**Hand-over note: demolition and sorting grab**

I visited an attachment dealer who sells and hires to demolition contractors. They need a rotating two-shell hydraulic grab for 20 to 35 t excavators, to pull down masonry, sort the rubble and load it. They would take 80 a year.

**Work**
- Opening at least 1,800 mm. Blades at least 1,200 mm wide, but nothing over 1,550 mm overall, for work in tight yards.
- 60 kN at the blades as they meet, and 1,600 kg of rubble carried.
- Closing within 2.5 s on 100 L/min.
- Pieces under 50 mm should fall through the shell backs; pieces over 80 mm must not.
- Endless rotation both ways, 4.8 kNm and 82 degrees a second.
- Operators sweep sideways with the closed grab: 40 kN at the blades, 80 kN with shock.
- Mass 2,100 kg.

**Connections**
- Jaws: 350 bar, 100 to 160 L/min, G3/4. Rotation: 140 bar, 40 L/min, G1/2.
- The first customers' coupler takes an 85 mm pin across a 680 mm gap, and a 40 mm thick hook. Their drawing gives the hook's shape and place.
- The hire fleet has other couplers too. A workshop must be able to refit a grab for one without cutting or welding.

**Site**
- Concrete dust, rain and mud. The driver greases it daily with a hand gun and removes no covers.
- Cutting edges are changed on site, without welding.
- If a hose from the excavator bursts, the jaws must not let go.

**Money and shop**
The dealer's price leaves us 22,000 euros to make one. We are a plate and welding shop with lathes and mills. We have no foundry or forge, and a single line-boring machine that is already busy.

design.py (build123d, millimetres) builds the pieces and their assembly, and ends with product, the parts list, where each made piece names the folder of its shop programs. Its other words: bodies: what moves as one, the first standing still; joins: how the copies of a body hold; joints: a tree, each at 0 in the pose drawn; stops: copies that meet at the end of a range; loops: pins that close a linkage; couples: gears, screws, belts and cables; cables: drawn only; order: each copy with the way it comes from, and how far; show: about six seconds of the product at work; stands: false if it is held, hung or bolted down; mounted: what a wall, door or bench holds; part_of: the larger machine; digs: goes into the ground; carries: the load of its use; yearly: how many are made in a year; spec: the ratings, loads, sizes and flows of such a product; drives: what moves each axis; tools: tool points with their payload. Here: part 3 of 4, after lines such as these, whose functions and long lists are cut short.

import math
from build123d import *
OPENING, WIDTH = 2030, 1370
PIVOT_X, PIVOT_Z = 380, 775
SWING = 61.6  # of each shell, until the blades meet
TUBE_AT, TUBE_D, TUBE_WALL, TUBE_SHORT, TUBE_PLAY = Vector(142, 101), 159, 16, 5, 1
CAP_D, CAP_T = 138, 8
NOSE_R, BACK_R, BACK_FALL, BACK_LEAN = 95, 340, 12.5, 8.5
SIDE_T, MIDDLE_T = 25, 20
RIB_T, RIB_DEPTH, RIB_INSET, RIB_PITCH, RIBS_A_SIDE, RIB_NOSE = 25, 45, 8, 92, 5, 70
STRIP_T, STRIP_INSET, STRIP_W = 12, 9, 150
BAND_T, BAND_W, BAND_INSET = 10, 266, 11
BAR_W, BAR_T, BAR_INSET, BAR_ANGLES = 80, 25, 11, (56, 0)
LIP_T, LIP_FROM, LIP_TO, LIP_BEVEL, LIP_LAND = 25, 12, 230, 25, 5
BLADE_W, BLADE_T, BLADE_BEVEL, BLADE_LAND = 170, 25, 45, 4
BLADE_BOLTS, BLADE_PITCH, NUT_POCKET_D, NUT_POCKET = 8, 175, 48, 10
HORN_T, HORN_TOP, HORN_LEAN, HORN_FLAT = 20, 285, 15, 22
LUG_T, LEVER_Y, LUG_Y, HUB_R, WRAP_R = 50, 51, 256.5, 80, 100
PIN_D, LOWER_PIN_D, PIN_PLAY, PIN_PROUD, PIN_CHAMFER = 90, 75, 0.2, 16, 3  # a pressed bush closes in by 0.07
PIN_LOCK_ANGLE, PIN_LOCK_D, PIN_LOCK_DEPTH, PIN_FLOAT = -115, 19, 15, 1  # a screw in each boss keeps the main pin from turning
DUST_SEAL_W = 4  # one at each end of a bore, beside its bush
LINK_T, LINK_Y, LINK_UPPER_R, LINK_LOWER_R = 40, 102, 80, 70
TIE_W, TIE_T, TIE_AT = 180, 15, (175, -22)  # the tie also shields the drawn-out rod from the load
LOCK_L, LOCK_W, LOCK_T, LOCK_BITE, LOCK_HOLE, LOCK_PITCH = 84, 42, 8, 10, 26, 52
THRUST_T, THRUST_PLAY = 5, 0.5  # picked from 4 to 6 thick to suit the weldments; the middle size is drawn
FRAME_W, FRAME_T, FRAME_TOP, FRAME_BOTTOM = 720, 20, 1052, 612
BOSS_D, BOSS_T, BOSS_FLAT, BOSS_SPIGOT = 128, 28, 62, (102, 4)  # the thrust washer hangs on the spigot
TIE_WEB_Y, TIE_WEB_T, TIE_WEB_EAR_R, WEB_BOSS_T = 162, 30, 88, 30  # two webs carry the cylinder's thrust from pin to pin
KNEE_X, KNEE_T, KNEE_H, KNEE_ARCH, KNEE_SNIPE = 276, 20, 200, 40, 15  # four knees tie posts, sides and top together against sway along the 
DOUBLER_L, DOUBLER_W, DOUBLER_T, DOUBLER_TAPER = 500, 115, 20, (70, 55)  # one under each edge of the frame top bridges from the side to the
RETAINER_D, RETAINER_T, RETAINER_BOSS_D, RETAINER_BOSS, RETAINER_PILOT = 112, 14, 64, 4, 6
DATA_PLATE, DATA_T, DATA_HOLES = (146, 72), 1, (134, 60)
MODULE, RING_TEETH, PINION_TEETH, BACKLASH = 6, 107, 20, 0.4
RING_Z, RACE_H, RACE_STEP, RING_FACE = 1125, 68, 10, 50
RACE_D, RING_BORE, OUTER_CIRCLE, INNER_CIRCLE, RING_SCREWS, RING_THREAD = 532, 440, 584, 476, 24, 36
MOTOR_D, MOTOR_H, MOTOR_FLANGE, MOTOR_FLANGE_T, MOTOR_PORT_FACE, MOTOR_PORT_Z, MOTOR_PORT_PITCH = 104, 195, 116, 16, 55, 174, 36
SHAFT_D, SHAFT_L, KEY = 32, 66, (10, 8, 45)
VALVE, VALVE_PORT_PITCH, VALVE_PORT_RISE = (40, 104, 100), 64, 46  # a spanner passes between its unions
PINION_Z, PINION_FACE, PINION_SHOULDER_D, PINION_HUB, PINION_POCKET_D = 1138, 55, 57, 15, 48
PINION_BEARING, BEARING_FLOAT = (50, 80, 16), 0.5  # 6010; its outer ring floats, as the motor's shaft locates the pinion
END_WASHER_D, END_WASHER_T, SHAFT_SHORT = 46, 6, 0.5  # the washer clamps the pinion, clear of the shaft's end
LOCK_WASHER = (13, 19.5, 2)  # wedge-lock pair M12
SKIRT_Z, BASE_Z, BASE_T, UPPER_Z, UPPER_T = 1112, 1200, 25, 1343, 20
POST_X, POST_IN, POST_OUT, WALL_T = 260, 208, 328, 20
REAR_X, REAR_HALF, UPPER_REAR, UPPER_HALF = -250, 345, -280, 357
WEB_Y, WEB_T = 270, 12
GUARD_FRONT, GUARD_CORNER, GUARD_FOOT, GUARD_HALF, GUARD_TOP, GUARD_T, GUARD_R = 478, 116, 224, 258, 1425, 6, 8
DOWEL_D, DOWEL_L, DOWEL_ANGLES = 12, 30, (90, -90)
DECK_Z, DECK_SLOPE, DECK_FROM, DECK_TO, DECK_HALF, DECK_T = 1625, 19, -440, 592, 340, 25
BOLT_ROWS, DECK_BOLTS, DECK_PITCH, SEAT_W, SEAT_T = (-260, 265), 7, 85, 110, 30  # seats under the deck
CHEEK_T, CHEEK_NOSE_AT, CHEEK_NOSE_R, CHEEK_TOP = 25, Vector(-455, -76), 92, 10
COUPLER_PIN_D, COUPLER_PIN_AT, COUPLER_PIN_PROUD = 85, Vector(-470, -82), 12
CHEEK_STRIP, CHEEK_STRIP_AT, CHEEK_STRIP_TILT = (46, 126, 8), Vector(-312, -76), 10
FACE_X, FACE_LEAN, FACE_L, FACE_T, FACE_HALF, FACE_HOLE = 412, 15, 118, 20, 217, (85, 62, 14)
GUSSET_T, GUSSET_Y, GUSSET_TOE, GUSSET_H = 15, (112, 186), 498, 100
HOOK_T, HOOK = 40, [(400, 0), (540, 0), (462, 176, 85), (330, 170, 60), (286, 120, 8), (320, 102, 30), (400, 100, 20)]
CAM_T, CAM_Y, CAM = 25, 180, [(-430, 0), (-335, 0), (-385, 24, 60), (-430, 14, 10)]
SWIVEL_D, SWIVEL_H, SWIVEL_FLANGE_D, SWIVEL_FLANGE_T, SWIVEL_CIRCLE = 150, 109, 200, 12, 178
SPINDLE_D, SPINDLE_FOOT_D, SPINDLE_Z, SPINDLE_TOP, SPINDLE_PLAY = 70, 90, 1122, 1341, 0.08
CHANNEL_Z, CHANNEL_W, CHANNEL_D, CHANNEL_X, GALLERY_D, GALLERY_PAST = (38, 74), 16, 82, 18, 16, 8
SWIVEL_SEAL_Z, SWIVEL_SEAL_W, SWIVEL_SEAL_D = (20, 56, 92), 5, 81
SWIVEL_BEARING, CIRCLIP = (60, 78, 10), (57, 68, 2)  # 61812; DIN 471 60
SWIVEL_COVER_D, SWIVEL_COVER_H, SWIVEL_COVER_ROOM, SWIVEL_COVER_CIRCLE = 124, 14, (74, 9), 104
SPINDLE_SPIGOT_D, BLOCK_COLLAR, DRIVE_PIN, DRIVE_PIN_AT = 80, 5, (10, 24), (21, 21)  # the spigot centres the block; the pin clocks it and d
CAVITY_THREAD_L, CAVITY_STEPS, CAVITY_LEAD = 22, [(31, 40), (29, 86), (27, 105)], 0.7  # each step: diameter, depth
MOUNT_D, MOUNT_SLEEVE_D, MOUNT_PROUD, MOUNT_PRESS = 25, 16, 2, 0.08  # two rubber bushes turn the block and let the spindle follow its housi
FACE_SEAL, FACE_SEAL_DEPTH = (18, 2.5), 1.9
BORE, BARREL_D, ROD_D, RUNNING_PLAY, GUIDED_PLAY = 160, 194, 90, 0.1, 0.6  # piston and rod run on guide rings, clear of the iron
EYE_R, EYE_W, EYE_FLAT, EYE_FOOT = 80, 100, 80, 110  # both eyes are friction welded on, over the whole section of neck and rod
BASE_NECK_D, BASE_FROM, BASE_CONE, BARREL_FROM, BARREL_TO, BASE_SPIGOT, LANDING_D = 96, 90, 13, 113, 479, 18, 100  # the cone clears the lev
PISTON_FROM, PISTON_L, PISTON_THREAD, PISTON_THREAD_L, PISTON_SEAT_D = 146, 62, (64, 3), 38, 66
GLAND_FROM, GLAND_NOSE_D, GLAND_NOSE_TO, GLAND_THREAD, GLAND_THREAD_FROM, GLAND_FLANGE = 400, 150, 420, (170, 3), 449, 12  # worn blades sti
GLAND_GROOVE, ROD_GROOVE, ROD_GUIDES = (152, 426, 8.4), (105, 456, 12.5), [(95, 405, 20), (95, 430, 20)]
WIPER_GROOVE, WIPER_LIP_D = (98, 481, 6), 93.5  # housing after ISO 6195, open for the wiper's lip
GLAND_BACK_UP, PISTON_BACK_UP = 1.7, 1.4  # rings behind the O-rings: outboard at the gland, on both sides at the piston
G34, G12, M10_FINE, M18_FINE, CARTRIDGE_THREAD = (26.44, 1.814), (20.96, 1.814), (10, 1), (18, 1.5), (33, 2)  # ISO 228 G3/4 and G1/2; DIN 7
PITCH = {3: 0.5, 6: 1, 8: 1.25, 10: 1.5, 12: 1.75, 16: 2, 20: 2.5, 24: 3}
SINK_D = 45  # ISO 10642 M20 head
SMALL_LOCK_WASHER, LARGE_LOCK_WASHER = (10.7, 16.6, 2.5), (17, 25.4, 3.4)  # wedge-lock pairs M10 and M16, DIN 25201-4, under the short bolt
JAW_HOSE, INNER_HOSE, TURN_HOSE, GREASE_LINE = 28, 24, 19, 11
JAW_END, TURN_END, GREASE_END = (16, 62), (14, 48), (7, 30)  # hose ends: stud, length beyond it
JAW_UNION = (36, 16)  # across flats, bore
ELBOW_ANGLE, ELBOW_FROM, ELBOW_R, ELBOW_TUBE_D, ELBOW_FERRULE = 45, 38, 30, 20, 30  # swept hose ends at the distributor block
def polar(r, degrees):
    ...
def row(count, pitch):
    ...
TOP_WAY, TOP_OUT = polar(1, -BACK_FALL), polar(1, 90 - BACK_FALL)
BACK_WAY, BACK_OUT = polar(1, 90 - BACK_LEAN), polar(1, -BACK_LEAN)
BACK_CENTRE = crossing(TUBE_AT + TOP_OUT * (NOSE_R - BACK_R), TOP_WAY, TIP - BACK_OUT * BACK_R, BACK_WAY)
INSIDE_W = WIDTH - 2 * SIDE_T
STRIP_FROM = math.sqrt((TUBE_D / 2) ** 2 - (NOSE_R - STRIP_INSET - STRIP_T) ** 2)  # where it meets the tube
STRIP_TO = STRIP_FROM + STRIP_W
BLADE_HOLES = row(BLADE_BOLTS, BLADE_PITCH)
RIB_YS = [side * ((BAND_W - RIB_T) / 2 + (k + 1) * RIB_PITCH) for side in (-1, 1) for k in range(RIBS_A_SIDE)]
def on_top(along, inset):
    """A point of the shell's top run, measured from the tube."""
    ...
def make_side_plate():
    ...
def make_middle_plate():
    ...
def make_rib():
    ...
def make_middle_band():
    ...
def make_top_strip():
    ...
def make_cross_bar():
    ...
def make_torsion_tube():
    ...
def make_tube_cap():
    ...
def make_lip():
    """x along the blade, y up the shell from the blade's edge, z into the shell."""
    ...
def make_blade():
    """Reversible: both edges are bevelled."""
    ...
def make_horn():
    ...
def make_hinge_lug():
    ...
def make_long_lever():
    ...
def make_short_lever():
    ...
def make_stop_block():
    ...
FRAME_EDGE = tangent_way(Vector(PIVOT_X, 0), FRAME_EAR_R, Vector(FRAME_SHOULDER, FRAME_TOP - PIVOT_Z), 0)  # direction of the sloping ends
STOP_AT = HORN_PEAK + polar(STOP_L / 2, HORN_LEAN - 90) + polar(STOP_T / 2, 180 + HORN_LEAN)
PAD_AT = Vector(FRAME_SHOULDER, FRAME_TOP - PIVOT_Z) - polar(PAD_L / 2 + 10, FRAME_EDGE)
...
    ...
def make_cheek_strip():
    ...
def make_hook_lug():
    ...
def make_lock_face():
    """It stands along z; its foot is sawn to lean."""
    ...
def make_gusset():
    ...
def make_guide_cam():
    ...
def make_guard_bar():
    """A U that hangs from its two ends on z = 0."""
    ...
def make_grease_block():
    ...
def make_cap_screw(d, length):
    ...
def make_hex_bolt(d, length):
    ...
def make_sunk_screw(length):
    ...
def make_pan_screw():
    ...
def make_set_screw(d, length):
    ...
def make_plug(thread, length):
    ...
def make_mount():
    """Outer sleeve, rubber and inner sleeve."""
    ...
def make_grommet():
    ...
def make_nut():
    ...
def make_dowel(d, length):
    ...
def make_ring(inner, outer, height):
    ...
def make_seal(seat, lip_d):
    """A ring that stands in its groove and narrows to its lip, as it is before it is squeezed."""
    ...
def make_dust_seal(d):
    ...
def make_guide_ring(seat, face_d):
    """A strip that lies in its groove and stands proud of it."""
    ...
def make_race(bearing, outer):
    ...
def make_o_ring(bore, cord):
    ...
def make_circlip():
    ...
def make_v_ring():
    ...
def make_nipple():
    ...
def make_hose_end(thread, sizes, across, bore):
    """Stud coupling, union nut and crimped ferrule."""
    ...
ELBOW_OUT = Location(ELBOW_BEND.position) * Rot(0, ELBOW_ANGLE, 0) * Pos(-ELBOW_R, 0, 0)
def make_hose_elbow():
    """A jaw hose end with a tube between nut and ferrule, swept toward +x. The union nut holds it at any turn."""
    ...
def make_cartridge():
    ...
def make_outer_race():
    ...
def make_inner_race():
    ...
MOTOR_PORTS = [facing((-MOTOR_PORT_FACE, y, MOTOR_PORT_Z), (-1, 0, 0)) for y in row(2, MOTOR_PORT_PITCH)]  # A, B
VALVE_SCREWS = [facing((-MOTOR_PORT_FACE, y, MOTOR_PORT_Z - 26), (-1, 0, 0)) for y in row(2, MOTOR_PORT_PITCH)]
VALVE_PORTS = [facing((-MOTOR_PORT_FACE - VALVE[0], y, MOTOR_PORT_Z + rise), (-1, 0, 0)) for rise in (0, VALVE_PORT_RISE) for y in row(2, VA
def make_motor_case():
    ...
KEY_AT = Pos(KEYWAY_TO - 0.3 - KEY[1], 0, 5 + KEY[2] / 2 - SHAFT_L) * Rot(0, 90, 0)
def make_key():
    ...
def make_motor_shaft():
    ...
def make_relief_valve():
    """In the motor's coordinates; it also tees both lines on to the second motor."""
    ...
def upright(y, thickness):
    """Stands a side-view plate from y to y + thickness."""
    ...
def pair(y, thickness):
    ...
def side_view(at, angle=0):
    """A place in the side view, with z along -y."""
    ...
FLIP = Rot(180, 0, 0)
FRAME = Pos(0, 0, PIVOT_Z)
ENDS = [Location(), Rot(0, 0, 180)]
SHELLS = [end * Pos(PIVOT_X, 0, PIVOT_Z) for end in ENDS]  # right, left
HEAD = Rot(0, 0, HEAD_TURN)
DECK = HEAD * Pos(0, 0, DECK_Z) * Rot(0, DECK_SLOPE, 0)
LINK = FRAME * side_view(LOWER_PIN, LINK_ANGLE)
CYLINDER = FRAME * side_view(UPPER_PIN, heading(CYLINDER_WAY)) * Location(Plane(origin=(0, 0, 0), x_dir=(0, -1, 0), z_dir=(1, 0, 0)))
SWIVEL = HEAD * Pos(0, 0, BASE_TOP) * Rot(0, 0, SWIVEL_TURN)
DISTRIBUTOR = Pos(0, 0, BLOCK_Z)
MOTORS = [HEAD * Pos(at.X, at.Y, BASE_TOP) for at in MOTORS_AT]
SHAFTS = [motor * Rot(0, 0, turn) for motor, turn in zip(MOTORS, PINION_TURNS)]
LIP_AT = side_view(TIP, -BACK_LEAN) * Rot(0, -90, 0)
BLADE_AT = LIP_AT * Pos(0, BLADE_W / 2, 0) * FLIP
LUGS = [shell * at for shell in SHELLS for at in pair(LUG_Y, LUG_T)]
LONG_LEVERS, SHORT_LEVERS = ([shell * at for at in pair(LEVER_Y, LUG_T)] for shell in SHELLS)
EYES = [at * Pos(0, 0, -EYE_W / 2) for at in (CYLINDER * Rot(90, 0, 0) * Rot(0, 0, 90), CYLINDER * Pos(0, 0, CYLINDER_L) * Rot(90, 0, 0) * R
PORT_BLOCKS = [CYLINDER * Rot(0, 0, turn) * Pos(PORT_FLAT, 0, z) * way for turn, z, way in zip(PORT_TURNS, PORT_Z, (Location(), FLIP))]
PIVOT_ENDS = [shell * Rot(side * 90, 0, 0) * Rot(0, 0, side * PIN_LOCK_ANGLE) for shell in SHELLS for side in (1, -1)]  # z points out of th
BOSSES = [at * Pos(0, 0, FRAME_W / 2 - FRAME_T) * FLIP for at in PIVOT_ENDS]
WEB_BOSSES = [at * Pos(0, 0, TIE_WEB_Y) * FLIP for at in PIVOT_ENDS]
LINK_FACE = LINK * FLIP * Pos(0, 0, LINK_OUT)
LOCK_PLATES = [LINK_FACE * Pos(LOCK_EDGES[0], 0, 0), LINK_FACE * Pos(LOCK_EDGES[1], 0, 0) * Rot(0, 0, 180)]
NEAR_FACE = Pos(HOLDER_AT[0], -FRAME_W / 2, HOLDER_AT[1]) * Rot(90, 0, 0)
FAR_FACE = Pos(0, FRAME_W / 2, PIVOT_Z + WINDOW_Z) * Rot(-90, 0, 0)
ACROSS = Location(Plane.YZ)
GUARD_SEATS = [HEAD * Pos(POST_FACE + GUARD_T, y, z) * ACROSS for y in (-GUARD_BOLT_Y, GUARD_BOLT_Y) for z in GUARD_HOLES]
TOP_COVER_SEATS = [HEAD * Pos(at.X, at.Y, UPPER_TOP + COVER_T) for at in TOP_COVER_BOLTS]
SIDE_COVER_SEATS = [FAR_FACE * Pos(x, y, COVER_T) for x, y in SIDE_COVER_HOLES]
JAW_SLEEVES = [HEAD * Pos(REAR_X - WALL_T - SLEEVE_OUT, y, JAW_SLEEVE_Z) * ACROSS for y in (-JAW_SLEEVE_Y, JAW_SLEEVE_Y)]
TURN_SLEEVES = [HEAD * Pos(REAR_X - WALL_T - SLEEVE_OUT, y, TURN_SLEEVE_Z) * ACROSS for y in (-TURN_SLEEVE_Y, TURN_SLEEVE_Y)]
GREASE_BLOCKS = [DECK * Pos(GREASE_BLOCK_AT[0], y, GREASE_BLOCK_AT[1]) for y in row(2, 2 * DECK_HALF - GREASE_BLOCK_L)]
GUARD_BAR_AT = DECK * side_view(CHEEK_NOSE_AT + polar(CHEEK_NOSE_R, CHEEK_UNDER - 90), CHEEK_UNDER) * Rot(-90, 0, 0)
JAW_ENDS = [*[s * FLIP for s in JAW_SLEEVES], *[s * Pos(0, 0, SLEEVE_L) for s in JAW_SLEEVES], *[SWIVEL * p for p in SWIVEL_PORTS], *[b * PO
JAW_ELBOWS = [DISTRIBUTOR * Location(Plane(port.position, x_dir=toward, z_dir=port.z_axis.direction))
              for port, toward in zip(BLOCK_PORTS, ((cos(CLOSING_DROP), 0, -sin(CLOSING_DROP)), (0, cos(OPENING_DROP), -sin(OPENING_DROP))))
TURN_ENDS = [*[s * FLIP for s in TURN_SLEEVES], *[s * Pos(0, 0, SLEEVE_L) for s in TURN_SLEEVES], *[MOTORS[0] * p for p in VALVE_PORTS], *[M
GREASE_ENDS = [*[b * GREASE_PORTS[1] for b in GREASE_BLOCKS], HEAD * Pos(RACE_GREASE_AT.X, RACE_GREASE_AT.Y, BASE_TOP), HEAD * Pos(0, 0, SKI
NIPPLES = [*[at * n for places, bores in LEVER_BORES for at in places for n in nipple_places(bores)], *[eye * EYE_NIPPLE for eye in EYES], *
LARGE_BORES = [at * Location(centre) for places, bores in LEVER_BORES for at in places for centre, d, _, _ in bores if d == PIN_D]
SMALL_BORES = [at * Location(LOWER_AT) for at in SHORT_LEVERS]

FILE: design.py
LARGE_BUSHES = [*[at * Pos(0, 0, DUST_SEAL_W) for at in LARGE_BORES], *[eye * Pos(0, 0, z) for eye in EYES for z in (DUST_SEAL_W, EYE_W - DUST_SEAL_W - BUSH_L)]]
LARGE_SEALS, SMALL_SEALS = ([at * end for at, width in bores for end in (Pos(0, 0, DUST_SEAL_W) * FLIP, Pos(0, 0, width - DUST_SEAL_W))]  # z points out of the bore
                            for bores in ([*[(at, LUG_T) for at in LARGE_BORES], *[(eye, EYE_W) for eye in EYES]], [(at, LUG_T) for at in SMALL_BORES]))

if __name__ == "__main__":
    assembly = Compound(children=[
        # Housing
        HEAD * Pos(0, 0, BASE_Z) * make_base_plate(),  # Base plate-1
        HEAD * Pos(0, 0, SKIRT_Z) * make_skirt(),  # Skirt-1
        HEAD * Pos(0, 0, SKIRT_Z) * SPOUT_AT * make_grease_spout(),  # Grease spout-1
        *[HEAD * Pos(0, 0, BASE_TOP) * at * piece for piece in [make_drum_wall()] for at in (Pos(0, 0, UPPER_Z - BASE_TOP) * FLIP, Location())],  # Drum wall
        HEAD * Pos(0, 0, UPPER_Z) * make_upper_plate(),  # Upper plate-1
        *[HEAD * end * Pos(x, POST_IN, SKIRT_Z) * piece for piece in [make_post()] for end, x in zip(ENDS[::-1], row(2, POST_X + POST_FACE))],  # Post
        HEAD * Pos(REAR_X - WALL_T, 0, BASE_TOP) * ACROSS * make_rear_wall(),  # Rear wall-1
        HEAD * Pos(POST_X, 0, BASE_TOP) * ACROSS * make_front_wall(),  # Front wall-1
        HEAD * Pos(REAR_X - WALL_T, 0, UPPER_TOP) * ACROSS * make_rear_stand(),  # Rear stand-1
        *[HEAD * Pos(0, 0, UPPER_TOP) * at * piece for piece in [make_side_web()] for at in pair(WEB_Y, WEB_T)],  # Side web
        *[DECK * Pos(x, 0, -DECK_T) * piece for piece in [make_bracket_seat()] for x in BOLT_ROWS],  # Bracket seat
        *[at * piece for piece in [make_jaw_sleeve()] for at in JAW_SLEEVES],  # Jaw port sleeve
        *[at * piece for piece in [make_turn_sleeve()] for at in TURN_SLEEVES],  # Rotation port sleeve
        HEAD * Pos(0, 0, SKIRT_Z) * make_guard(),  # Guard-1
        HEAD * Pos(0, 0, SKIRT_Z - GUARD_T) * make_guard_floor(),  # Guard floor-1
        *[at * piece for piece in [make_ring(*SMALL_LOCK_WASHER)] for at in GUARD_SEATS],  # Guard lock washer
        *[at * Pos(0, 0, SMALL_LOCK_WASHER[2]) * piece for piece in [make_hex_bolt(10, 25)] for at in GUARD_SEATS],  # Guard bolt
        HEAD * Pos(0, 0, UPPER_TOP) * make_top_cover(),  # Top cover-1
        *[at * piece for piece in [make_ring(*LARGE_LOCK_WASHER)] for at in TOP_COVER_SEATS],  # Top cover lock washer
        *[at * Pos(0, 0, LARGE_LOCK_WASHER[2]) * piece for piece in [make_hex_bolt(16, 25)] for at in TOP_COVER_SEATS],  # Top cover bolt
        # Bracket
        DECK * Pos(0, 0, -DECK_T) * make_deck(),  # Deck-1
        *[DECK * at * piece for piece in [make_cheek()] for at in pair(DECK_HALF, CHEEK_T)],  # Cheek
        DECK * side_view(COUPLER_PIN_AT) * Pos(0, 0, -COUPLER_PIN_L / 2) * make_coupler_pin(),  # Coupler pin-1
        *[DECK * at * Location(CHEEK_STRIP_AT, CHEEK_STRIP_TILT) * piece for piece in [make_cheek_strip()] for at in pair(DECK_HALF + CHEEK_T, CHEEK_STRIP[2])],  # Cheek strip

        DECK * upright(-HOOK_T / 2, HOOK_T) * make_hook_lug(),  # Hook lug-1
        *[DECK * Pos((FACE_X + FACE_FOOT.X) / 2, y, 0) * Rot(0, FACE_LEAN, 0) * piece for piece in [make_lock_face()] for y in row(2, FACE_W + HOOK_T)],  # Lock face
        *[DECK * at * piece for piece in [make_gusset()] for y in GUSSET_Y for at in pair(y, GUSSET_T)],  # Gusset
        *[DECK * at * piece for piece in [make_guide_cam()] for at in pair(CAM_Y, CAM_T)],  # Guide cam
        GUARD_BAR_AT * make_guard_bar(),  # Guard bar-1
        *[at * piece for piece in [make_grease_block()] for at in GREASE_BLOCKS],  # Grease block
        *[DECK * Pos(x, y, 0) * piece for piece in [make_hex_bolt(24, 50)] for x in BOLT_ROWS for y in row(DECK_BOLTS, DECK_PITCH)],  # Deck bolt
        # Slewing ring and drive
        HEAD * Pos(0, 0, RING_Z + RACE_STEP) * make_inner_race(),  # Inner race-1
        Pos(0, 0, RING_Z) * make_outer_race(),  # Toothed race-1
        *[HEAD * Pos(at.X, at.Y, RING_Z + RACE_STEP) * FLIP * piece for piece in [make_cap_screw(16, 90)] for at in INNER_SCREWS],  # Inner race screw
        *[Pos(at.X, at.Y, SEAT_Z) * FLIP * piece for piece in [make_cap_screw(16, 80)] for at in OUTER_SCREWS],  # Outer race screw
        *[HEAD * Pos(at.X, at.Y, BASE_Z + RACE_SEAT - DOWEL_L / 3) * piece for piece in [make_dowel(DOWEL_D, DOWEL_L)] for at in DOWELS_AT],  # Dowel
        *[at * piece for piece in [make_motor_case()] for at in MOTORS],  # Motor case
        *[at * piece for piece in [make_motor_shaft()] for at in SHAFTS],  # Motor shaft
        *[at * KEY_AT * piece for piece in [make_key()] for at in SHAFTS],  # Key
        *[at * Pos(0, 0, PINION_Z - BASE_TOP) * piece for piece in [make_pinion()] for at in SHAFTS],  # Pinion
        *[at * Pos(0, 0, -SHAFT_L - SHAFT_SHORT) * FLIP * piece for piece in [make_end_washer()] for at in SHAFTS],  # End washer
        *[at * Pos(0, 0, -SHAFT_L - SHAFT_SHORT - END_WASHER_T) * FLIP * piece for piece in [make_cap_screw(8, 20)] for at in SHAFTS],  # Pinion screw
        *[at * Pos(0, 0, BEARING_Z - BASE_TOP) * piece for piece in [make_race(PINION_BEARING, True)] for at in MOTORS],  # Pinion bearing outer
        *[at * Pos(0, 0, BEARING_Z - BASE_TOP) * piece for piece in [make_race(PINION_BEARING, False)] for at in MOTORS],  # Pinion bearing inner
        *[at * Pos(b.X, b.Y, MOTOR_FLANGE_T) * piece for piece in [make_ring(*LOCK_WASHER)] for at in MOTORS for b in MOTOR_BOLTS],  # Motor washer
        *[at * Pos(b.X, b.Y, MOTOR_FLANGE_T + LOCK_WASHER[2]) * piece for piece in [make_cap_screw(12, 35)] for at in MOTORS for b in MOTOR_BOLTS],  # Motor screw
        MOTORS[0] * make_relief_valve(),  # Relief valve-1
        *[MOTORS[0] * at * Pos(0, 0, VALVE[0]) * piece for piece in [make_cap_screw(10, 55)] for at in VALVE_SCREWS],  # Valve screw
        # Swivel
        SWIVEL * make_swivel_housing(),  # Swivel housing-1
        Pos(0, 0, SPINDLE_Z) * make_spindle(),  # Spindle-1
        *[SWIVEL * Pos(0, 0, z) * piece for piece in [make_seal((SWIVEL_SEAL_D, -SWIVEL_SEAL_W / 2, SWIVEL_SEAL_W), SPINDLE_D - 1.6)] for z in SWIVEL_SEAL_Z],  # Swivel seal
        SWIVEL * Pos(0, 0, SWIVEL_BEARING_Z) * make_race(SWIVEL_BEARING, True),  # Swivel bearing outer-1
        SWIVEL * Pos(0, 0, SWIVEL_BEARING_Z) * make_race(SWIVEL_BEARING, False),  # Swivel bearing inner-1
        SWIVEL * Pos(0, 0, SWIVEL_H) * make_circlip(),  # Circlip-1
        SWIVEL * Pos(0, 0, SWIVEL_H) * make_swivel_cover(),  # Swivel cover-1
        *[SWIVEL * Pos(at.X, at.Y, SWIVEL_H + SWIVEL_COVER_H) * piece for piece in [make_cap_screw(6, 25)] for at in SWIVEL_COVER_BOLTS],  # Swivel cover screw
        *[SWIVEL * Pos(at.X, at.Y, SWIVEL_FLANGE_T) * piece for piece in [make_cap_screw(10, 30)] for at in SWIVEL_BOLTS],  # Swivel screw
        DISTRIBUTOR * make_distributor_block(),  # Distributor block-1
        *[Pos(x, 0, SPINDLE_Z - FACE_SEAL_DEPTH / 2) * piece for piece in [make_o_ring(*FACE_SEAL)] for x in row(2, 2 * CHANNEL_X)],  # Block O-ring
        *[DISTRIBUTOR * Pos(x, y, 0) * piece for piece in [make_mount()] for x, y in BLOCK_HOLES],  # Block mount
        *[DISTRIBUTOR * Pos(x, y, -MOUNT_PROUD) * FLIP * piece for piece in [make_cap_screw(12, 65)] for x, y in BLOCK_HOLES],  # Block screw
        *[DISTRIBUTOR * Pos(x, y, BLOCK_SINK) * FLIP * piece for piece in [make_cap_screw(10, 120)] for x, y in SPINDLE_SCREWS],  # Spindle screw
        Pos(*DRIVE_PIN_AT, SPINDLE_Z - DRIVE_PIN[1] / 2) * make_dowel(*DRIVE_PIN),  # Drive pin-1
        DISTRIBUTOR * CARTRIDGE_AT * make_cartridge(),  # Counterbalance valve-1
        *[DISTRIBUTOR * at * piece for piece in [make_plug(M10_FINE, PILOT_PLUG_L)] for at in (PILOT_PLUG, PILOT_FEED_PLUG)],  # Pilot plug
        DISTRIBUTOR * VALVE_PLUG * make_plug(M18_FINE, VALVE_PLUG_L),  # Gallery plug-1
        Pos(0, 0, BASE_Z) * make_v_ring(),  # V-ring-1
        # Frame
        Pos(0, 0, FRAME_TOP) * make_frame_top(),  # Frame top-1
        FRAME * upright(-FRAME_W / 2, FRAME_T) * make_near_side(),  # Near side-1
        FRAME * upright(FRAME_W / 2 - FRAME_T, FRAME_T) * make_far_side(),  # Far side-1
        *[end * Pos(0, 0, FRAME_TOP - DOUBLER_T) * piece for piece in [make_top_doubler()] for end in ENDS[::-1]],  # Top doubler
        Pos(0, 0, BELLY_Z) * make_belly_plate(),  # Belly plate-1
        *[FRAME * end * upright(TIE_WEB_Y, TIE_WEB_T) * piece for piece in [make_tie_web()] for end in ENDS[::-1]],  # Tie web
        *[end * Pos(KNEE_X, y, FRAME_TOP) * ACROSS * piece for piece in [make_knee()] for end in ENDS for y in row(2, FRAME_W - 2 * FRAME_T - KNEE_W)],  # Knee
        *[at * piece for piece in [make_web_boss()] for at in WEB_BOSSES],  # Web boss
        *[at * piece for piece in [make_pivot_boss()] for at in BOSSES],  # Pivot boss
        *[at * BOSS_SCREW * piece for piece in [make_cap_screw(16, 30)] for at in BOSSES],  # Pin lock screw
        Pos(0, 0, SEAT_Z) * make_ring_seat(),  # Ring seat-1
        Pos(0, 0, SEAT_Z) * make_centre_ring(),  # Centre ring-1
        *[end * Pos(PAD_AT.X, y, PIVOT_Z + PAD_AT.Y) * Rot(0, 180 - FRAME_EDGE, 0) * ENDS[1] * piece for piece in [make_stop_pad()] for end in ENDS for y in row(2, FRAME_W - FRAME_T)],  # Stop pad
        NEAR_FACE * make_plate_holder(),  # Plate holder-1
        NEAR_FACE * make_data_plate(),  # Data plate-1
        *[NEAR_FACE * Pos(x, y, DATA_T) * piece for piece in [make_pan_screw()] for x, y in DATA_SCREWS],  # Data plate screw
        FAR_FACE * make_side_cover(),  # Side cover-1
        *[at * piece for piece in [make_ring(*SMALL_LOCK_WASHER)] for at in SIDE_COVER_SEATS],  # Side cover lock washer
        *[at * Pos(0, 0, SMALL_LOCK_WASHER[2]) * piece for piece in [make_hex_bolt(10, 25)] for at in SIDE_COVER_SEATS],  # Side cover bolt
        *[shell * upright(-MAIN_PIN_L / 2, MAIN_PIN_L) * Rot(0, 0, PIN_LOCK_ANGLE) * piece for piece in [make_main_pin()] for shell in SHELLS],  # Main pin
        *[at * Pos(0, 0, MAIN_PIN_L / 2 + RETAINER_PILOT) * piece for piece in [make_retainer()] for at in PIVOT_ENDS],  # Retainer
        *[at * Pos(0, 0, MAIN_PIN_L / 2 + RETAINER_PILOT + RETAINER_TOP) * piece for piece in [make_sunk_screw(55)] for at in PIVOT_ENDS],  # Retainer screw
        *[at * Pos(0, 0, FRAME_W / 2 - FRAME_T - BOSS_T - THRUST_T) * piece for piece in [make_thrust_washer()] for at in PIVOT_ENDS],  # Thrust washer
        # Shells, the right one first
        *[shell * side_view(TUBE_AT) * piece for piece in [make_torsion_tube()] for shell in SHELLS],  # Torsion tube
        *[shell * at * Location(TUBE_AT) * piece for piece in [make_tube_cap()] for shell in SHELLS for at in pair(WIDTH / 2 - TUBE_SHORT, CAP_T)],  # Tube cap
        *[shell * at * piece for piece in [make_side_plate()] for shell in SHELLS for at in pair(INSIDE_W / 2, SIDE_T)],  # Side plate
        *[shell * upright(-MIDDLE_T / 2, MIDDLE_T) * piece for piece in [make_middle_plate()] for shell in SHELLS],  # Middle plate
        *[shell * upright(-BAND_W / 2, BAND_W) * piece for piece in [make_middle_band()] for shell in SHELLS],  # Middle band
        *[shell * upright(y - RIB_T / 2, RIB_T) * piece for piece in [make_rib()] for shell in SHELLS for y in RIB_YS],  # Rib
        *[shell * side_view(on_top((STRIP_FROM + STRIP_TO) / 2, STRIP_INSET + STRIP_T / 2), -BACK_FALL) * piece for piece in [make_top_strip()] for shell in SHELLS],  # Top strip
        *[shell * side_view(BACK_CENTRE + polar(BACK_R - BAR_INSET + BAR_T / 2, a), a) * piece for piece in [make_cross_bar()] for shell in SHELLS for a in BAR_ANGLES],  # Cross bar
        *[shell * LIP_AT * piece for piece in [make_lip()] for shell in SHELLS],  # Lip
        *[shell * BLADE_AT * piece for piece in [make_blade()] for shell in SHELLS],  # Blade
        *[shell * BLADE_AT * Pos(x, 0, BLADE_T) * piece for piece in [make_sunk_screw(65)] for shell in SHELLS for x in BLADE_HOLES],  # Blade bolt
        *[shell * LIP_AT * Pos(x, BLADE_W / 2, LIP_T - NUT_POCKET) * piece for piece in [make_nut()] for shell in SHELLS for x in BLADE_HOLES],  # Blade nut
        *[shell * at * piece for piece in [make_horn()] for shell in SHELLS for at in pair(FRAME_W / 2 - HORN_T, HORN_T)],  # Horn
        *[shell * Pos(STOP_AT.X, y, STOP_AT.Y) * Rot(0, -HORN_LEAN, 0) * piece for piece in [make_stop_block()] for shell in SHELLS for y in row(2, FRAME_W - HORN_T)],  # Stop block
        *[at * piece for piece in [make_hinge_lug()] for at in LUGS],  # Hinge lug
        *[at * piece for piece in [make_long_lever()] for at in LONG_LEVERS],  # Long lever
        *[at * piece for piece in [make_short_lever()] for at in SHORT_LEVERS],  # Short lever
        *[at * piece for piece in [make_large_bush()] for at in LARGE_BUSHES],  # Large bush
        *[at * Pos(0, 0, DUST_SEAL_W) * piece for piece in [make_small_bush()] for at in SMALL_BORES],  # Small bush
        *[at * piece for piece in [make_dust_seal(PIN_D)] for at in LARGE_SEALS],  # Large dust seal
        *[at * piece for piece in [make_dust_seal(LOWER_PIN_D)] for at in SMALL_SEALS],  # Small dust seal
        # Link
        *[LINK * Pos(0, 0, z) * piece for piece in [make_link_bar()] for z in (LINK_Y, -LINK_OUT)],  # Link bar
        LINK * Pos(*TIE_AT) * make_link_tie(),  # Link tie-1
        LINK_FACE * Pos(0, 0, -2 * LINK_OUT) * make_lower_pin(),  # Lower pin-1
        LINK_FACE * Pos(LINK_L, 0, -2 * LINK_OUT) * ENDS[1] * make_upper_pin(),  # Upper pin-1
        *[at * piece for piece in [make_lock_plate()] for at in LOCK_PLATES],  # Lock plate
        *[LINK_FACE * Pos(x, y, LOCK_T) * piece for piece in [make_hex_bolt(12, 30)] for x, y in LOCK_HOLES],  # Lock plate bolt
        # Cylinder
        *[at * piece for piece in [make_eye()] for at in EYES],  # Eye
        CYLINDER * make_cylinder_base(),  # Cylinder base-1
        CYLINDER * make_barrel(),  # Barrel-1
        *[at * piece for piece in [make_port_block()] for at in PORT_BLOCKS],  # Port block
        CYLINDER * make_gland(),  # Gland-1
        CYLINDER * make_piston_rod(),  # Piston rod-1
        CYLINDER * make_piston(),  # Piston-1
        CYLINDER * make_seal(PISTON_GROOVES[1], BORE + 2),  # Piston seal-1
        CYLINDER * make_seal(ROD_GROOVE, ROD_D - 2),  # Rod seal-1
        CYLINDER * make_seal(WIPER_GROOVE, ROD_D - 1.2),  # Wiper-1
        *[CYLINDER * Pos(0, 0, start + 0.1) * piece for piece in [make_guide_ring(PISTON_GROOVES[0], BORE - RUNNING_PLAY)] for _, start, _ in PISTON_GROOVES[::2]],  # Piston guide ring
        *[CYLINDER * Pos(0, 0, start + 0.1) * piece for piece in [make_guide_ring(ROD_GUIDES[0], ROD_D)] for _, start, _ in ROD_GUIDES],  # Rod guide ring
        CYLINDER * Pos(0, 0, GLAND_GROOVE[1] + (GLAND_GROOVE[2] - GLAND_BACK_UP) / 2) * make_o_ring(151, 5),  # Gland O-ring-1
        CYLINDER * Pos(0, 0, sum(GLAND_GROOVE[1:]) - GLAND_BACK_UP) * make_ring(GLAND_GROOVE[0], BORE, GLAND_BACK_UP),  # Gland back-up ring-1
        *[CYLINDER * Pos(0, 0, z) * piece for piece in [make_ring(ROD_SEAL_GROOVE[0], PISTON_SEAT_D, PISTON_BACK_UP)] for z in (ROD_SEAL_GROOVE[1], sum(ROD_SEAL_GROOVE[1:]) - PISTON_BACK_UP)],  # Piston back-up ring
        CYLINDER * Pos(0, 0, ROD_SEAL_GROOVE[1] + ROD_SEAL_GROOVE[2] / 2) * make_o_ring(61, 3),  # Piston O-ring-1
        *[CYLINDER * at * piece for piece in [make_set_screw(8, LOCKING_L)] for at in LOCKING_SCREWS],  # Locking screw
        # Hose ends and nipples
        *[at * piece for piece in [make_hose_end(G34, JAW_END, *JAW_UNION)] for at in JAW_ENDS],  # Jaw hose end
        *[at * piece for piece in [make_hose_elbow()] for at in JAW_ELBOWS],  # Jaw hose elbow
        *[at * piece for piece in [make_hose_end(G12, TURN_END, 27, 8)] for at in TURN_ENDS],  # Rotation hose end
        *[at * piece for piece in [make_hose_end(M10_FINE, GREASE_END, 14, 3)] for at in GREASE_ENDS],  # Grease line end
        HEAD * Pos(RACE_GREASE_AT.X, RACE_GREASE_AT.Y, UPPER_Z) * make_grommet(),  # Grommet-1
        *[at * piece for piece in [make_nipple()] for at in NIPPLES],  # Grease nipple
    ])


def copies(name, *numbers):
    return [f"{name}-{k}" for k in numbers]


def span(name, first, last):
    return copies(name, *range(first, last + 1))


def xyz(v):
    return [round(c, 3) for c in Vector(v)]


def spot(place, *point):
    return xyz((place * Pos(*point)).position)


def way(place, *direction):
    return xyz((place * Pos(*direction)).position - place.position)


def put(names, direction=None, travel=None, **more):
    step = {"put": [names] if isinstance(names, str) else names, **more}
    return {**step, "from": xyz(Vector(*direction).normalized()), "travel": travel} if direction else step


def group(name, *steps):
    return {"group": name, "steps": list(steps)}


def screwed(names, places, travel):
    """Each goes in along the z axis of its place."""
    return [put(name, way(place, 0, 0, 1), travel) for name, place in zip(names, places)]


def welds(*pairs):
    """MAG fillet and butt welds between each first piece and those listed with it."""
    return [[first, other, "weld"] for first, others in pairs for other in others]


def thread(male, size, place, length):
    d, pitch = size if isinstance(size, tuple) else (size, PITCH[size])
    return {"male": male, "d": d, "pitch": pitch, "from": spot(place, 0, 0, 0), "to": spot(place, 0, 0, -length)}


RED, SHELL_RED, BRIGHT = "#b4534b paint", "#a96342 paint", "bright steel"
S235, S355, WEAR = "mild steel S235", "structural steel S355", "wear steel 450 HB"
CASE, ALLOY, C45, IRON = "case-hardening steel 16MnCr5", "alloy steel 42CrMo4", "steel C45", "ductile iron"
MADE = [
    (S355, RED, ["Base plate", "Upper plate", "Post", "Rear wall", "Rear stand", "Side web", "Bracket seat", "Jaw port sleeve", "Rotation port sleeve", "Deck", "Cheek", "Coupler pin",
                 "Cheek strip", "Hook lug", "Lock face", "Gusset", "Guide cam", "Grease block", "Frame top", "Near side", "Far side", "Belly plate", "Pivot boss", "Ring seat",
                 "Centre ring", "Stop pad", "Link bar", "Link tie", "Eye", "Cylinder base", "Barrel", "Port block", "Tie web", "Web boss", "Knee", "Top doubler"]),
    (S235, RED, ["Skirt", "Drum wall", "Guard", "Guard floor", "Top cover", "Side cover", "Guard bar", "Plate holder", "Grease spout"]),
    (S355, SHELL_RED, ["Torsion tube", "Tube cap", "Middle band", "Top strip", "Cross bar", "Lip", "Horn", "Stop block", "Hinge lug", "Long lever", "Short lever"]),
    (WEAR, SHELL_RED, ["Side plate", "Middle plate", "Rib", "Blade"]),
    (CASE, BRIGHT, ["Pinion", "Large bush", "Small bush"]),
    (ALLOY, BRIGHT, ["Main pin", "Upper pin", "Lower pin"]),
    (ALLOY, "chrome", ["Piston rod", "Spindle"]),
    (C45, "blackened steel", ["Retainer", "End washer", "Swivel cover"]),
    (S355, "zinc steel", ["Distributor block", "Lock plate"]),
    (WEAR, BRIGHT, ["Thrust washer"]),
    (IRON, "grey cast iron", ["Piston", "Gland", "Swivel housing"]),
    ("aluminium 5052-H32", "aluminium", ["Data plate"]),
    (S355, RED, ["Front wall"]),
]
pieces = {name: {"folder": name.lower().replace(" ", "_"), "material": material, "finish": finish} for material, finish, names in MADE for name in names}
pieces["Barrel"]["threads"] = [thread(False, GLAND_THREAD, Pos(0, 0, BARREL_TO), BARREL_TO - GLAND_THREAD_FROM)]
pieces["Gland"]["threads"] = [thread(True, GLAND_THREAD, Pos(0, 0, GLAND_RELIEF[1]), GLAND_RELIEF[1] - GLAND_THREAD_FROM)]
pieces["Piston"]["threads"] = [thread(False, PISTON_THREAD, Pos(0, 0, PISTON_FROM + PISTON_THREAD_L), PISTON_THREAD_L)]
pieces["Piston rod"]["threads"] = [thread(True, PISTON_THREAD, Pos(0, 0, ROD_THREAD_TO), ROD_THREAD_TO - PISTON_FROM)]

RING = "four-point ball slewing ring 654 x 440 x 78, balls 25, outside teeth module 6 x 107, sealed"
MOTOR = "orbital hydraulic motor 250 cm3, 210 bar, SAE B four-bolt flange, keyed shaft 32"
BLACK = "blackened steel"


def steel(name, finish="zinc steel", **more):
    return {"bought": name, "material": "steel", "finish": finish, **more}


def seal(name, material="rubber NBR"):
    return {"bought": name, "material": material, "finish": "black rubber"}


def stud(size, length):
    return [thread(True, size, Location(), length)]


def sunk(length):
    return steel(f"countersunk socket screw M20 x {length}, class 10.9, to ISO 10642", BLACK, threads=[thread(True, 20, Pos(0, 0, 10 - SINK_D / 2), length + 10 - SINK_D / 2)])


pieces.update({name: {"bought": size} for name, size in {
    "Guard bolt": "ISO4017 M10x25", "Side cover bolt": "ISO4017 M10x25", "Top cover bolt": "ISO4017 M16x25", "Lock plate bolt": "ISO4017 M12x30", "Deck bolt": "ISO4017 M24x50",
    "Inner race screw": "ISO4762 M16x90", "Outer race screw": "ISO4762 M16x80", "Pinion screw": "ISO4762 M8x20", "Motor screw": "ISO4762 M12x35", "Valve screw": "ISO4762 M10x55",
    "Swivel cover screw": "ISO4762 M6x25", "Swivel screw": "ISO4762 M10x30", "Block screw": "ISO4762 M12x65", "Spindle screw": "ISO4762 M10x120", "Data plate screw": "ISO7045 M3x6",
    "Pin lock screw": "ISO4762 M16x30", "Locking screw": "ISO4026 M8x12", "Dowel": "ISO2338 12x30", "Drive pin": "ISO2338 10x24",
    "Block O-ring": "ORING 18x2.5", "Gland O-ring": "ORING 151x5", "Piston O-ring": "ORING 61x3"}.items()})
for name, finish in (("Guard bolt", RED), ("Side cover bolt", RED), ("Deck bolt", "#9a7a6a paint")):
    pieces[name]["finish"] = finish
pieces.update({
    "Blade bolt": sunk(65),
    "Blade nut": steel("all-metal lock nut M20, class 10, to ISO 7042", SHELL_RED, threads=[thread(False, 20, FLIP, 20)]),
    "Retainer screw": sunk(55),
    "Inner race": steel(RING, BLACK, grams=33000),
    "Toothed race": steel(RING, BLACK, grams=48000, threads=[thread(False, 16, Pos(at) * FLIP, RING_THREAD) for at in OUTER_SCREWS]),

    "Motor case": steel(MOTOR, "black paint", grams=10800, threads=[*[thread(False, G12, p, 18) for p in MOTOR_PORTS], *[thread(False, 10, p, 16) for p in VALVE_SCREWS]]),
    "Motor shaft": steel(MOTOR, BRIGHT, grams=800, threads=[thread(False, 8, Pos(0, 0, -SHAFT_L) * FLIP, 20)]),
    "Key": steel("parallel key DIN 6885 A 10 x 8 x 45", BRIGHT),
    "Pinion bearing outer": steel("ball bearing 6010-2RS, 50 x 80 x 16", BRIGHT, grams=150),
    "Pinion bearing inner": steel("ball bearing 6010-2RS, 50 x 80 x 16", BRIGHT, grams=110),
    "Swivel bearing outer": steel("ball bearing 61812-2RS, 60 x 78 x 10", BRIGHT, grams=65),
    "Swivel bearing inner": steel("ball bearing 61812-2RS, 60 x 78 x 10", BRIGHT, grams=45),
    "Relief valve": steel("crossover relief valve 170 bar, 60 L/min, flange mounted, with A and B teed to two ports each", grams=2700, threads=[thread(False, G12, p, 18) for p in VALVE_PORTS]),
    "Counterbalance valve": steel("three-port counterbalance cartridge 420 bar, 240 L/min, M33 x 2, with its seals", grams=700, threads=stud(CARTRIDGE_THREAD, CAVITY_THREAD_L - 4)),
    "Pilot plug": steel("socket plug M10 x 1 with soft seal, 400 bar, ISO 9974-4", threads=stud(M10_FINE, PILOT_PLUG_L)),
    "Gallery plug": steel("socket plug M18 x 1.5 with soft seal, 400 bar, ISO 9974-4", threads=stud(M18_FINE, VALVE_PLUG_L)),
    "Block mount": steel("rubber-metal bush 12 x 25 x 46/50", grams=90),  # its rubber lies between two steel sleeves
    "Motor washer": steel("wedge-lock washer pair M12, 13 x 19.5 x 2"),
    "Guard lock washer": steel("wedge-lock washer pair M10, 10.7 x 16.6 x 2.5", RED),
    "Side cover lock washer": steel("wedge-lock washer pair M10, 10.7 x 16.6 x 2.5", RED),
    "Top cover lock washer": steel("wedge-lock washer pair M16, 17 x 25.4 x 3.4"),
    "Grommet": seal("split grommet 11 x 30 for a 20 plate"),
    "Circlip": {**steel("circlip DIN 471 60 x 2", BLACK), "material": "spring steel", "flexible": True},
    "Swivel seal": seal("rotary seal 70 x 81, 350 bar, polyurethane", "TPU"),
    "Piston seal": seal("double-acting piston seal 160 x 144, 400 bar, polyurethane", "TPU"),
    "Rod seal": seal("rod seal 90 x 105, 400 bar, polyurethane", "TPU"),
    "Wiper": seal("rod wiper 90 x 98, polyurethane", "TPU"),
    "Gland back-up ring": seal("back-up ring 152 x 160 x 1.7, hard polyurethane", "TPU"),
    "Piston back-up ring": seal("back-up ring 61.2 x 66 x 1.4, hard polyurethane", "TPU"),
    "Piston guide ring": seal("guide strip 15 x 2.5 for a 160 bore, fabric and resin", "phenolic laminate"),
    "Rod guide ring": seal("guide strip 20 x 2.5 for a 90 rod, fabric and resin", "phenolic laminate"),
    "Large dust seal": seal("pin dust seal 90 x 100 x 4, polyurethane", "TPU"),
    "Small dust seal": seal("pin dust seal 75 x 85 x 4, polyurethane", "TPU"),
    "V-ring": seal("V-ring 200 A, FKM", "rubber FKM"),
    "Jaw hose end": steel("hose end DN16, 20S on a G3/4 stud coupling, 420 bar", threads=stud(G34, JAW_END[0])),
    "Jaw hose elbow": steel("45 degree swept hose end DN16, 20S on a G3/4 stud coupling, 420 bar", threads=stud(G34, JAW_END[0])),
    "Rotation hose end": steel("hose end DN10, 12S on a G1/2 stud coupling, 330 bar", threads=stud(G12, TURN_END[0])),
    "Grease line end": steel("grease line end DN4 on an M10 x 1 stud", threads=stud(M10_FINE, GREASE_END[0])),
    "Grease nipple": steel("grease nipple DIN 71412 A, M10 x 1", threads=stud(M10_FINE, 5.5)),
})


def of_shell(k, name, each):
    """The copies that shell k has: 0 is the right one."""
    return span(name, k * each + 1, (k + 1) * each)


SHELL_PIECES = {"Torsion tube": 1, "Tube cap": 2, "Side plate": 2, "Middle plate": 1, "Middle band": 1, "Rib": 2 * RIBS_A_SIDE, "Top strip": 1, "Cross bar": 2, "Lip": 1,
                "Blade": 1, "Blade bolt": BLADE_BOLTS, "Blade nut": BLADE_BOLTS, "Horn": 2, "Stop block": 2, "Hinge lug": 2}
LEVERS = [span("Long lever", 1, 2), span("Short lever", 1, 2)]
# Bushes of each shell, with the plate that holds them
BUSHES = [list(zip(copies("Large bush", 1, 2, 5, 6, 7, 8), [*span("Hinge lug", 1, 2), *copies("Long lever", 1, 1, 2, 2)])),
          list(zip([*copies("Large bush", 3, 4, 9, 10), *span("Small bush", 1, 2)], [*span("Hinge lug", 3, 4), *copies("Short lever", 1, 2, 1, 2)]))]
SHELL_NIPPLES = [(1, 2, 5, 6, 7, 8), (3, 4, 9, 10, 11, 12)]


def dust_seals(bush):
    """The two beside a bush of the shells."""
    name, number = bush.split("-")
    return copies(name.replace("bush", "dust seal"), 2 * int(number) - 1, 2 * int(number))


def shell_body(k):
    return [*[c for name, each in SHELL_PIECES.items() for c in of_shell(k, name, each)], *LEVERS[k], *[c for b, _ in BUSHES[k] for c in (b, *dust_seals(b))], *copies("Grease nipple", *SHELL_NIPPLES[k])]


def shell_joins(k):
    c = {name: of_shell(k, name, each) for name, each in SHELL_PIECES.items()}
    plates = [*c["Horn"], *c["Hinge lug"], *LEVERS[k]]
    return [*welds((c["Torsion tube"][0], [*c["Top strip"], *c["Middle plate"], *c["Rib"], *plates, *c["Side plate"], *c["Tube cap"]]),
                   (c["Top strip"][0], [*c["Middle plate"], *c["Middle band"], *c["Rib"], *plates, *c["Side plate"]]),
                   (c["Lip"][0], [*c["Middle plate"], *c["Middle band"], *c["Rib"], *c["Side plate"]]), (c["Middle band"][0], c["Middle plate"]),
                   *[(bar, [*c["Rib"], *c["Side plate"]]) for bar in c["Cross bar"]], *[(horn, [block]) for horn, block in zip(c["Horn"], c["Stop block"])]),
            *[[c, plate, "press"] for b, plate in BUSHES[k] for c in (b, *dust_seals(b))]]


def shell_steps(k):
    c = {name: of_shell(k, name, each) for name, each in SHELL_PIECES.items()}
    at = SHELLS[k] * side_view(Vector())
    sides = [way(at, 0, 0, 1), way(at, 0, 0, -1)]
    return [put(c["Torsion tube"]), put(c["Top strip"], way(at, *TOP_OUT), 100), put(c["Middle plate"], way(at, *polar(1, -41)), 250), put(c["Middle band"], way(at, *polar(1, 30)), 200),
            put(c["Rib"], way(at, *TOP_WAY), 1200), put(c["Lip"], way(at, *BACK_OUT), 150),
            *[put(bar, way(at, *polar(1, a)), 150) for bar, a in zip(c["Cross bar"], BAR_ANGLES)],
            *[put(name, side, 700) for names in (LEVERS[k], c["Hinge lug"], c["Horn"], c["Side plate"], c["Tube cap"]) for name, side in zip(names, sides)],
            put(c["Stop block"], way(at, *polar(1, 180 + HORN_LEAN)), 80),
            *[put(b, path=[xyz(Vector(*sides[plate[-1] in "24"]) * (LUG_T + 5)), way(at, -400, 0, 0)]) for b, plate in BUSHES[k]],
            *[put([dust_seals(b)[end] for b, _ in BUSHES[k]], path=[xyz(Vector(*sides[1 - end]) * 10), way(at, -400, 0, 0)]) for end in (0, 1)],
            *screwed(copies("Grease nipple", *SHELL_NIPPLES[k]), [NIPPLES[n - 1] for n in SHELL_NIPPLES[k]], 30),
            put(c["Blade"], way(at, *BACK_OUT), 100), put(c["Blade bolt"], way(at, *BACK_OUT), 100), put(c["Blade nut"], way(at, *-BACK_OUT), 100)]


def tip(body, place, sizes, leaving):
    """Where a hose leaves or enters its end fitting."""
    return [body, spot(place, 0, 0, sizes[1]), way(place, 0, 0, 1 if leaving else -1)]


def elbow_tip(place):
    """Where a loop leaves its swept end."""
    return ["frame", spot(place * ELBOW_OUT, 0, 0, ELBOW_FERRULE), way(place * ELBOW_OUT, 0, 0, 1)]


def hose(d, *through, finish="black rubber"):
    return {"d": d, "finish": finish, "through": list(through)}


def via(body, place, *points):
    return [[body, spot(place, *p)] for p in points]


def in_head(d, sizes, start, end, *points):
    """A hose between two ends on the head."""
    return hose(d, tip("head", start, sizes, True), *via("head", HEAD, *points), tip("head", end, sizes, False))


def supply(d, place, sizes, points, end):
    """A hose to the excavator, lying over the left shell, and its free coupling."""
    run = xyz((Vector(end) - Vector(points[-1])).normalized())
    neck = xyz(Vector(points[-1]) + (Vector(end) - Vector(points[-1])) * 0.65)
    return [hose(d, tip("head", place, sizes, True), *via("head", Location(), *points[:-1]), ["head", list(points[-1]), run]),
            hose(d + 7, ["head", list(points[-1]), run], ["head", neck, run], finish="zinc steel"), hose(d, ["head", neck, run], ["head", list(end), run], finish="zinc steel")]


Z_UP, Z_DOWN, Y_NEAR, Y_FAR = (0, 0, 1), (0, 0, -1), (0, -1, 0), (0, 1, 0)
FRONT, REAR, HEAD_SIDES = way(HEAD, 1, 0, 0), way(HEAD, -1, 0, 0), [way(HEAD, 0, -1, 0), way(HEAD, 0, 1, 0)]
DECK_UP, DECK_DOWN, ROD_WAY, BASE_WAY = way(DECK, 0, 0, 1), way(DECK, 0, 0, -1), way(CYLINDER, 0, 0, 1), way(CYLINDER, 0, 0, -1)
UPPER_XYZ, LOWER_XYZ = spot(LINK, LINK_L, 0, 0), spot(LINK, 0, 0, 0)
BAR, CLOSING_FORCE = 350, 60000
PUSH = round(BAR / 10 * math.pi * BORE ** 2 / 4, -3)

product = {
    "name": "Demolition and sorting grab for 20 to 35 t excavators",
    "yearly": 80,
    "pieces": pieces,
    "bodies": {
        "head": ["Base plate-1"],
        "frame": ["Frame top-1", "Near side-1", "Far side-1", "Belly plate-1", *span("Tie web", 1, 2), *span("Knee", 1, 4), *span("Top doubler", 1, 2),
                  *span("Web boss", 1, 4), *span("Pivot boss", 1, 4), *span("Pin lock screw", 1, 4), "Ring seat-1", "Centre ring-1", *span("Stop pad", 1, 4), "Plate holder-1",
                  "Data plate-1", *span("Data plate screw", 1, 4), "Side cover-1", *span("Side cover lock washer", 1, 6), *span("Side cover bolt", 1, 6), *span("Main pin", 1, 2), *span("Retainer", 1, 4),
                  *span("Retainer screw", 1, 4), *span("Thrust washer", 1, 4), "Toothed race-1", *span("Outer race screw", 1, RING_SCREWS), "V-ring-1", "Spindle-1", "Swivel bearing inner-1",
                  "Circlip-1", "Distributor block-1", *span("Block O-ring", 1, 2), *span("Block mount", 1, 2), *span("Block screw", 1, 2), *span("Spindle screw", 1, 2), "Counterbalance valve-1",
                  *span("Pilot plug", 1, 2), "Gallery plug-1", "Drive pin-1", *span("Jaw hose elbow", 1, 2)],
        "right shell": shell_body(0),
        "left shell": shell_body(1),
        "link": [*span("Link bar", 1, 2), "Link tie-1", "Lower pin-1", "Upper pin-1", *span("Lock plate", 1, 2), *span("Lock plate bolt", 1, 4)],
        "barrel": ["Barrel-1", "Cylinder base-1", "Eye-1", *span("Large bush", 11, 12), "Grease nipple-13", *span("Port block", 1, 2), *span("Jaw hose end", 7, 8), "Gland-1",
                   "Rod seal-1", "Wiper-1", "Gland O-ring-1", "Gland back-up ring-1", *span("Rod guide ring", 1, 2), "Locking screw-1", *span("Large dust seal", 21, 22)],
        "rod": ["Piston rod-1", "Eye-2", *span("Large bush", 13, 14), "Grease nipple-14", "Piston-1", "Piston seal-1", "Piston O-ring-1", "Locking screw-2",
                *span("Piston back-up ring", 1, 2), *span("Piston guide ring", 1, 2), *span("Large dust seal", 23, 24)],
        **{f"pinion {k}": [f"{name}-{k}" for name in ("Pinion", "Motor shaft", "Key", "End washer", "Pinion screw", "Pinion bearing inner")] for k in (1, 2)},
    },
    "joins": [
        *welds(("Base plate-1", ["Skirt-1", *span("Drum wall", 1, 2), *span("Post", 1, 2), "Rear wall-1"]),
               ("Upper plate-1", [*span("Drum wall", 1, 2), *span("Post", 1, 2), "Rear wall-1", "Rear stand-1", *span("Side web", 1, 2)]),
               ("Front wall-1", ["Base plate-1", "Upper plate-1", *span("Post", 1, 2)]),
               ("Rear wall-1", [*span("Jaw port sleeve", 1, 2), *span("Drum wall", 1, 2)]), ("Rear stand-1", [*span("Rotation port sleeve", 1, 2), *span("Side web", 1, 2), "Bracket seat-1"]),
               *[(f"Post-{k}", ["Skirt-1", f"Drum wall-{k}", f"Side web-{k}", "Bracket seat-2"]) for k in (1, 2)], *[(f"Bracket seat-{k}", span("Side web", 1, 2)) for k in (1, 2)],
               ("Guard-1", ["Guard floor-1"]), ("Skirt-1", ["Grease spout-1"]), ("Belly plate-1", span("Tie web", 1, 2)),
               ("Deck-1", [*span("Cheek", 1, 2), "Hook lug-1", *span("Lock face", 1, 2), *span("Gusset", 1, 4), *span("Guide cam", 1, 2)]), ("Hook lug-1", span("Lock face", 1, 2)),
               *[(f"Cheek-{k}", ["Coupler pin-1", f"Cheek strip-{k}", "Guard bar-1", f"Grease block-{k}"]) for k in (1, 2)], *[(f"Lock face-{k}", copies("Gusset", k, k + 2)) for k in (1, 2)],
               ("Frame top-1", ["Near side-1", "Far side-1", "Ring seat-1", "Centre ring-1", *span("Tie web", 1, 2)]), ("Tie web-1", copies("Web boss", 1, 4)), ("Tie web-2", copies("Web boss", 2, 3)),
               ("Near side-1", ["Belly plate-1", *copies("Pivot boss", 1, 4), *copies("Stop pad", 1, 4), "Plate holder-1"]),
               ("Far side-1", ["Belly plate-1", *copies("Pivot boss", 2, 3), *copies("Stop pad", 2, 3)]),
               *[(knee, ["Frame top-1", side, web]) for side, web, knees in (("Near side-1", "Tie web-1", (1, 4)), ("Far side-1", "Tie web-2", (2, 3))) for knee in copies("Knee", *knees)],
               ("Top doubler-1", ["Frame top-1", "Near side-1"]), ("Top doubler-2", ["Frame top-1", "Far side-1"]),
               ("Link tie-1", span("Link bar", 1, 2)), ("Barrel-1", ["Cylinder base-1", *span("Port block", 1, 2)])),
        ["Eye-1", "Cylinder base-1", "weld"], ["Eye-2", "Piston rod-1", "weld"],  # friction welds, tempered: no root is left unfused
        *shell_joins(0), *shell_joins(1),
        *[[f"Large bush-{k}", f"Eye-{(k - 9) // 2}", "press"] for k in range(11, 15)],
        *[[f"Large dust seal-{k}", f"Eye-{(k - 19) // 2}", "press"] for k in range(21, 25)],
        ["Drive pin-1", "Distributor block-1", "press"],
        *[[f"Dowel-{k}", "Base plate-1", "press"] for k in (1, 2)],
        *[[f"Block mount-{k}", "Distributor block-1", "press"] for k in (1, 2)],
        ["Swivel bearing inner-1", "Spindle-1", "press"],
        ["V-ring-1", "Centre ring-1", "press"], ["Gland O-ring-1", "Gland-1", "press"],  # both are stretched on by hand and grip by their own tension
        *[[f"Pinion bearing inner-{k}", f"Pinion-{k}", "press"] for k in (1, 2)],
    ],
    "joints": [
        {"name": "rotator", "type": "hinge", "on": "head", "moves": "frame", "at": [0, 0, RING_Z], "axis": [0, 0, 1]},
        *[{"name": f"motor {k}", "type": "hinge", "on": "head", "moves": f"pinion {k}", "at": spot(at, 0, 0, 0), "axis": [0, 0, 1]} for k, at in zip((1, 2), MOTORS)],
        {"name": "right shell", "type": "hinge", "on": "frame", "moves": "right shell", "at": [PIVOT_X, 0, PIVOT_Z], "axis": [0, 1, 0], "range": [0, SWING]},
        {"name": "left shell", "type": "hinge", "on": "frame", "moves": "left shell", "at": [-PIVOT_X, 0, PIVOT_Z], "axis": [0, -1, 0], "range": [0, SWING]},
        # The next two only follow the loop, by about 65 and 3 degrees, and are given no range of their own
        {"name": "link", "type": "hinge", "on": "right shell", "moves": "link", "at": UPPER_XYZ, "axis": [0, 1, 0]},
        {"name": "base eye", "type": "hinge", "on": "link", "moves": "barrel", "at": UPPER_XYZ, "axis": [0, 1, 0]},
        {"name": "cylinder", "type": "slide", "on": "barrel", "moves": "rod", "at": spot(CYLINDER, 0, 0, GLAND_TO), "axis": ROD_WAY, "range": [0, STROKE]},
    ],
    "loops": [{"between": ["link", "left shell"], "at": LOWER_XYZ, "axis": [0, 1, 0]}, {"between": ["rod", "frame"], "at": [-PIVOT_X, 0, PIVOT_Z], "axis": [0, 1, 0]}],
    "couples": [{"follows": f"motor {k}", "drive": "rotator", "ratio": -RING_TEETH / PINION_TEETH, "between": [f"Pinion-{k}", "Toothed race-1"]} for k in (1, 2)],
    "stops": [{"joint": "cylinder", "at": 0, "between": ["Piston-1", "Cylinder base-1"]}, {"joint": "cylinder", "at": STROKE, "between": ["Blade-1", "Blade-2"]}],
    "drives": [
        # Two motors of 250 cm3 at 140 bar (relief 170) on 40 L/min, through 107 : 20. There is no brake: trapped oil holds it.
        # The rating is that of both motors, and the first is named for the pair
        {"joint": "rotator", "by": ["Motor case-1", "Motor shaft-1"], "rated": 4800, "peak": 5800, "speed": 82, "brake": False},
        # 350 bar on a bore of 160, at 100 L/min: 67 kN at the blades when they meet (61 with the pins' friction), 39 wide open. It opens with 481 kN.
        # The brake is the counterbalance valve, which holds the shells shut
        {"joint": "cylinder", "by": ["Barrel-1", "Piston-1"], "rated": PUSH, "peak": PUSH, "speed": 83, "brake": True},
    ],
    "tools": [{"on": "Blade-1", "at": [OPENING / 2, 0, 0], "payload_kg": 1600}],
    # The grab has no electrics; the excavator feeds it, and its pilot lockout lever stops both circuits.
    # Jaws, 350 bar and 100 to 160 L/min: two DN16 hoses to the rear wall, on to the swivel, through spindle, block and counterbalance valve, and by two loops to the cylinder.
    # The four inner ones are compact spiral hose, ISO 18752, 24 outside, least radius 100. They lie at 110; the closing loop is 760 long, the opening loop 840, and both stay over 100 through the stroke.
    # Rotation, 140 bar and 40 L/min: two DN10 hoses to the rear stand, on to the relief valve on the first motor, and by two loops to the second.
    # The loops cross, A to A and B to B, so that both motors turn the same way. They are EN 857 2SC, least radius 90, and lie at 94 and 98.
    # Grease: one line from each block under the bracket, to the raceway and to the teeth.
    "cables": [
        *supply(JAW_HOSE, JAW_ENDS[0], JAW_END, [(-480, 215, 1262), (-595, 140, 1150), (-720, -40, 1030), (-820, -200, 955), (-862, -360, 925), (-770, -530, 948), (-590, -620, 985), (-450, -640, 940), (-370, -640, 860)], (-295, -640, 778)),
        *supply(JAW_HOSE, JAW_ENDS[1], JAW_END, [(-230, 520, 1280), (-440, 500, 1240), (-660, 300, 1095), (-790, 100, 985), (-880, -130, 925), (-900, -330, 912), (-915, -450, 912)], (-935, -555, 905)),
        *supply(TURN_HOSE, TURN_ENDS[0], TURN_END, [(-370, 320, 1398), (-500, 320, 1375), (-600, 230, 1255), (-675, 40, 1085), (-680, -130, 1005), (-625, -270, 1005), (-530, -400, 1020), (-435, -465, 900), (-415, -450, 585), (-400, -425, 255), (-392, -412, 95)], (-388, -406, 8)),
        *supply(TURN_HOSE, TURN_ENDS[1], TURN_END, [(-300, 410, 1395), (-500, 410, 1365), (-635, 270, 1205), (-720, 90, 1075), (-790, -90, 1015), (-815, -300, 960), (-700, -440, 958), (-510, -500, 975), (-345, -520, 905)], (-262, -520, 852)),
        in_head(INNER_HOSE, JAW_END, JAW_ENDS[2], JAW_ENDS[4], (-92, -229, 1290), (-26, -294, 1295), (63, -312, 1289), (135, -259, 1276), (146, -170, 1265)),
        in_head(INNER_HOSE, JAW_END, JAW_ENDS[3], JAW_ENDS[5], (-86, 233, 1278), (-17, 306, 1270), (78, 326, 1273), (155, 267, 1284), (158, 170, 1296)),
        hose(INNER_HOSE, elbow_tip(JAW_ELBOWS[0]), *via("frame", Location(), (115, -226, 973), (102, -289, 906), (44, -323, 840), (-39, -321, 796), (-121, -279, 786)),
             *via("barrel", Location(), (-162, -201, 814), (-130, -127, 860)), tip("barrel", JAW_ENDS[6], JAW_END, False)),
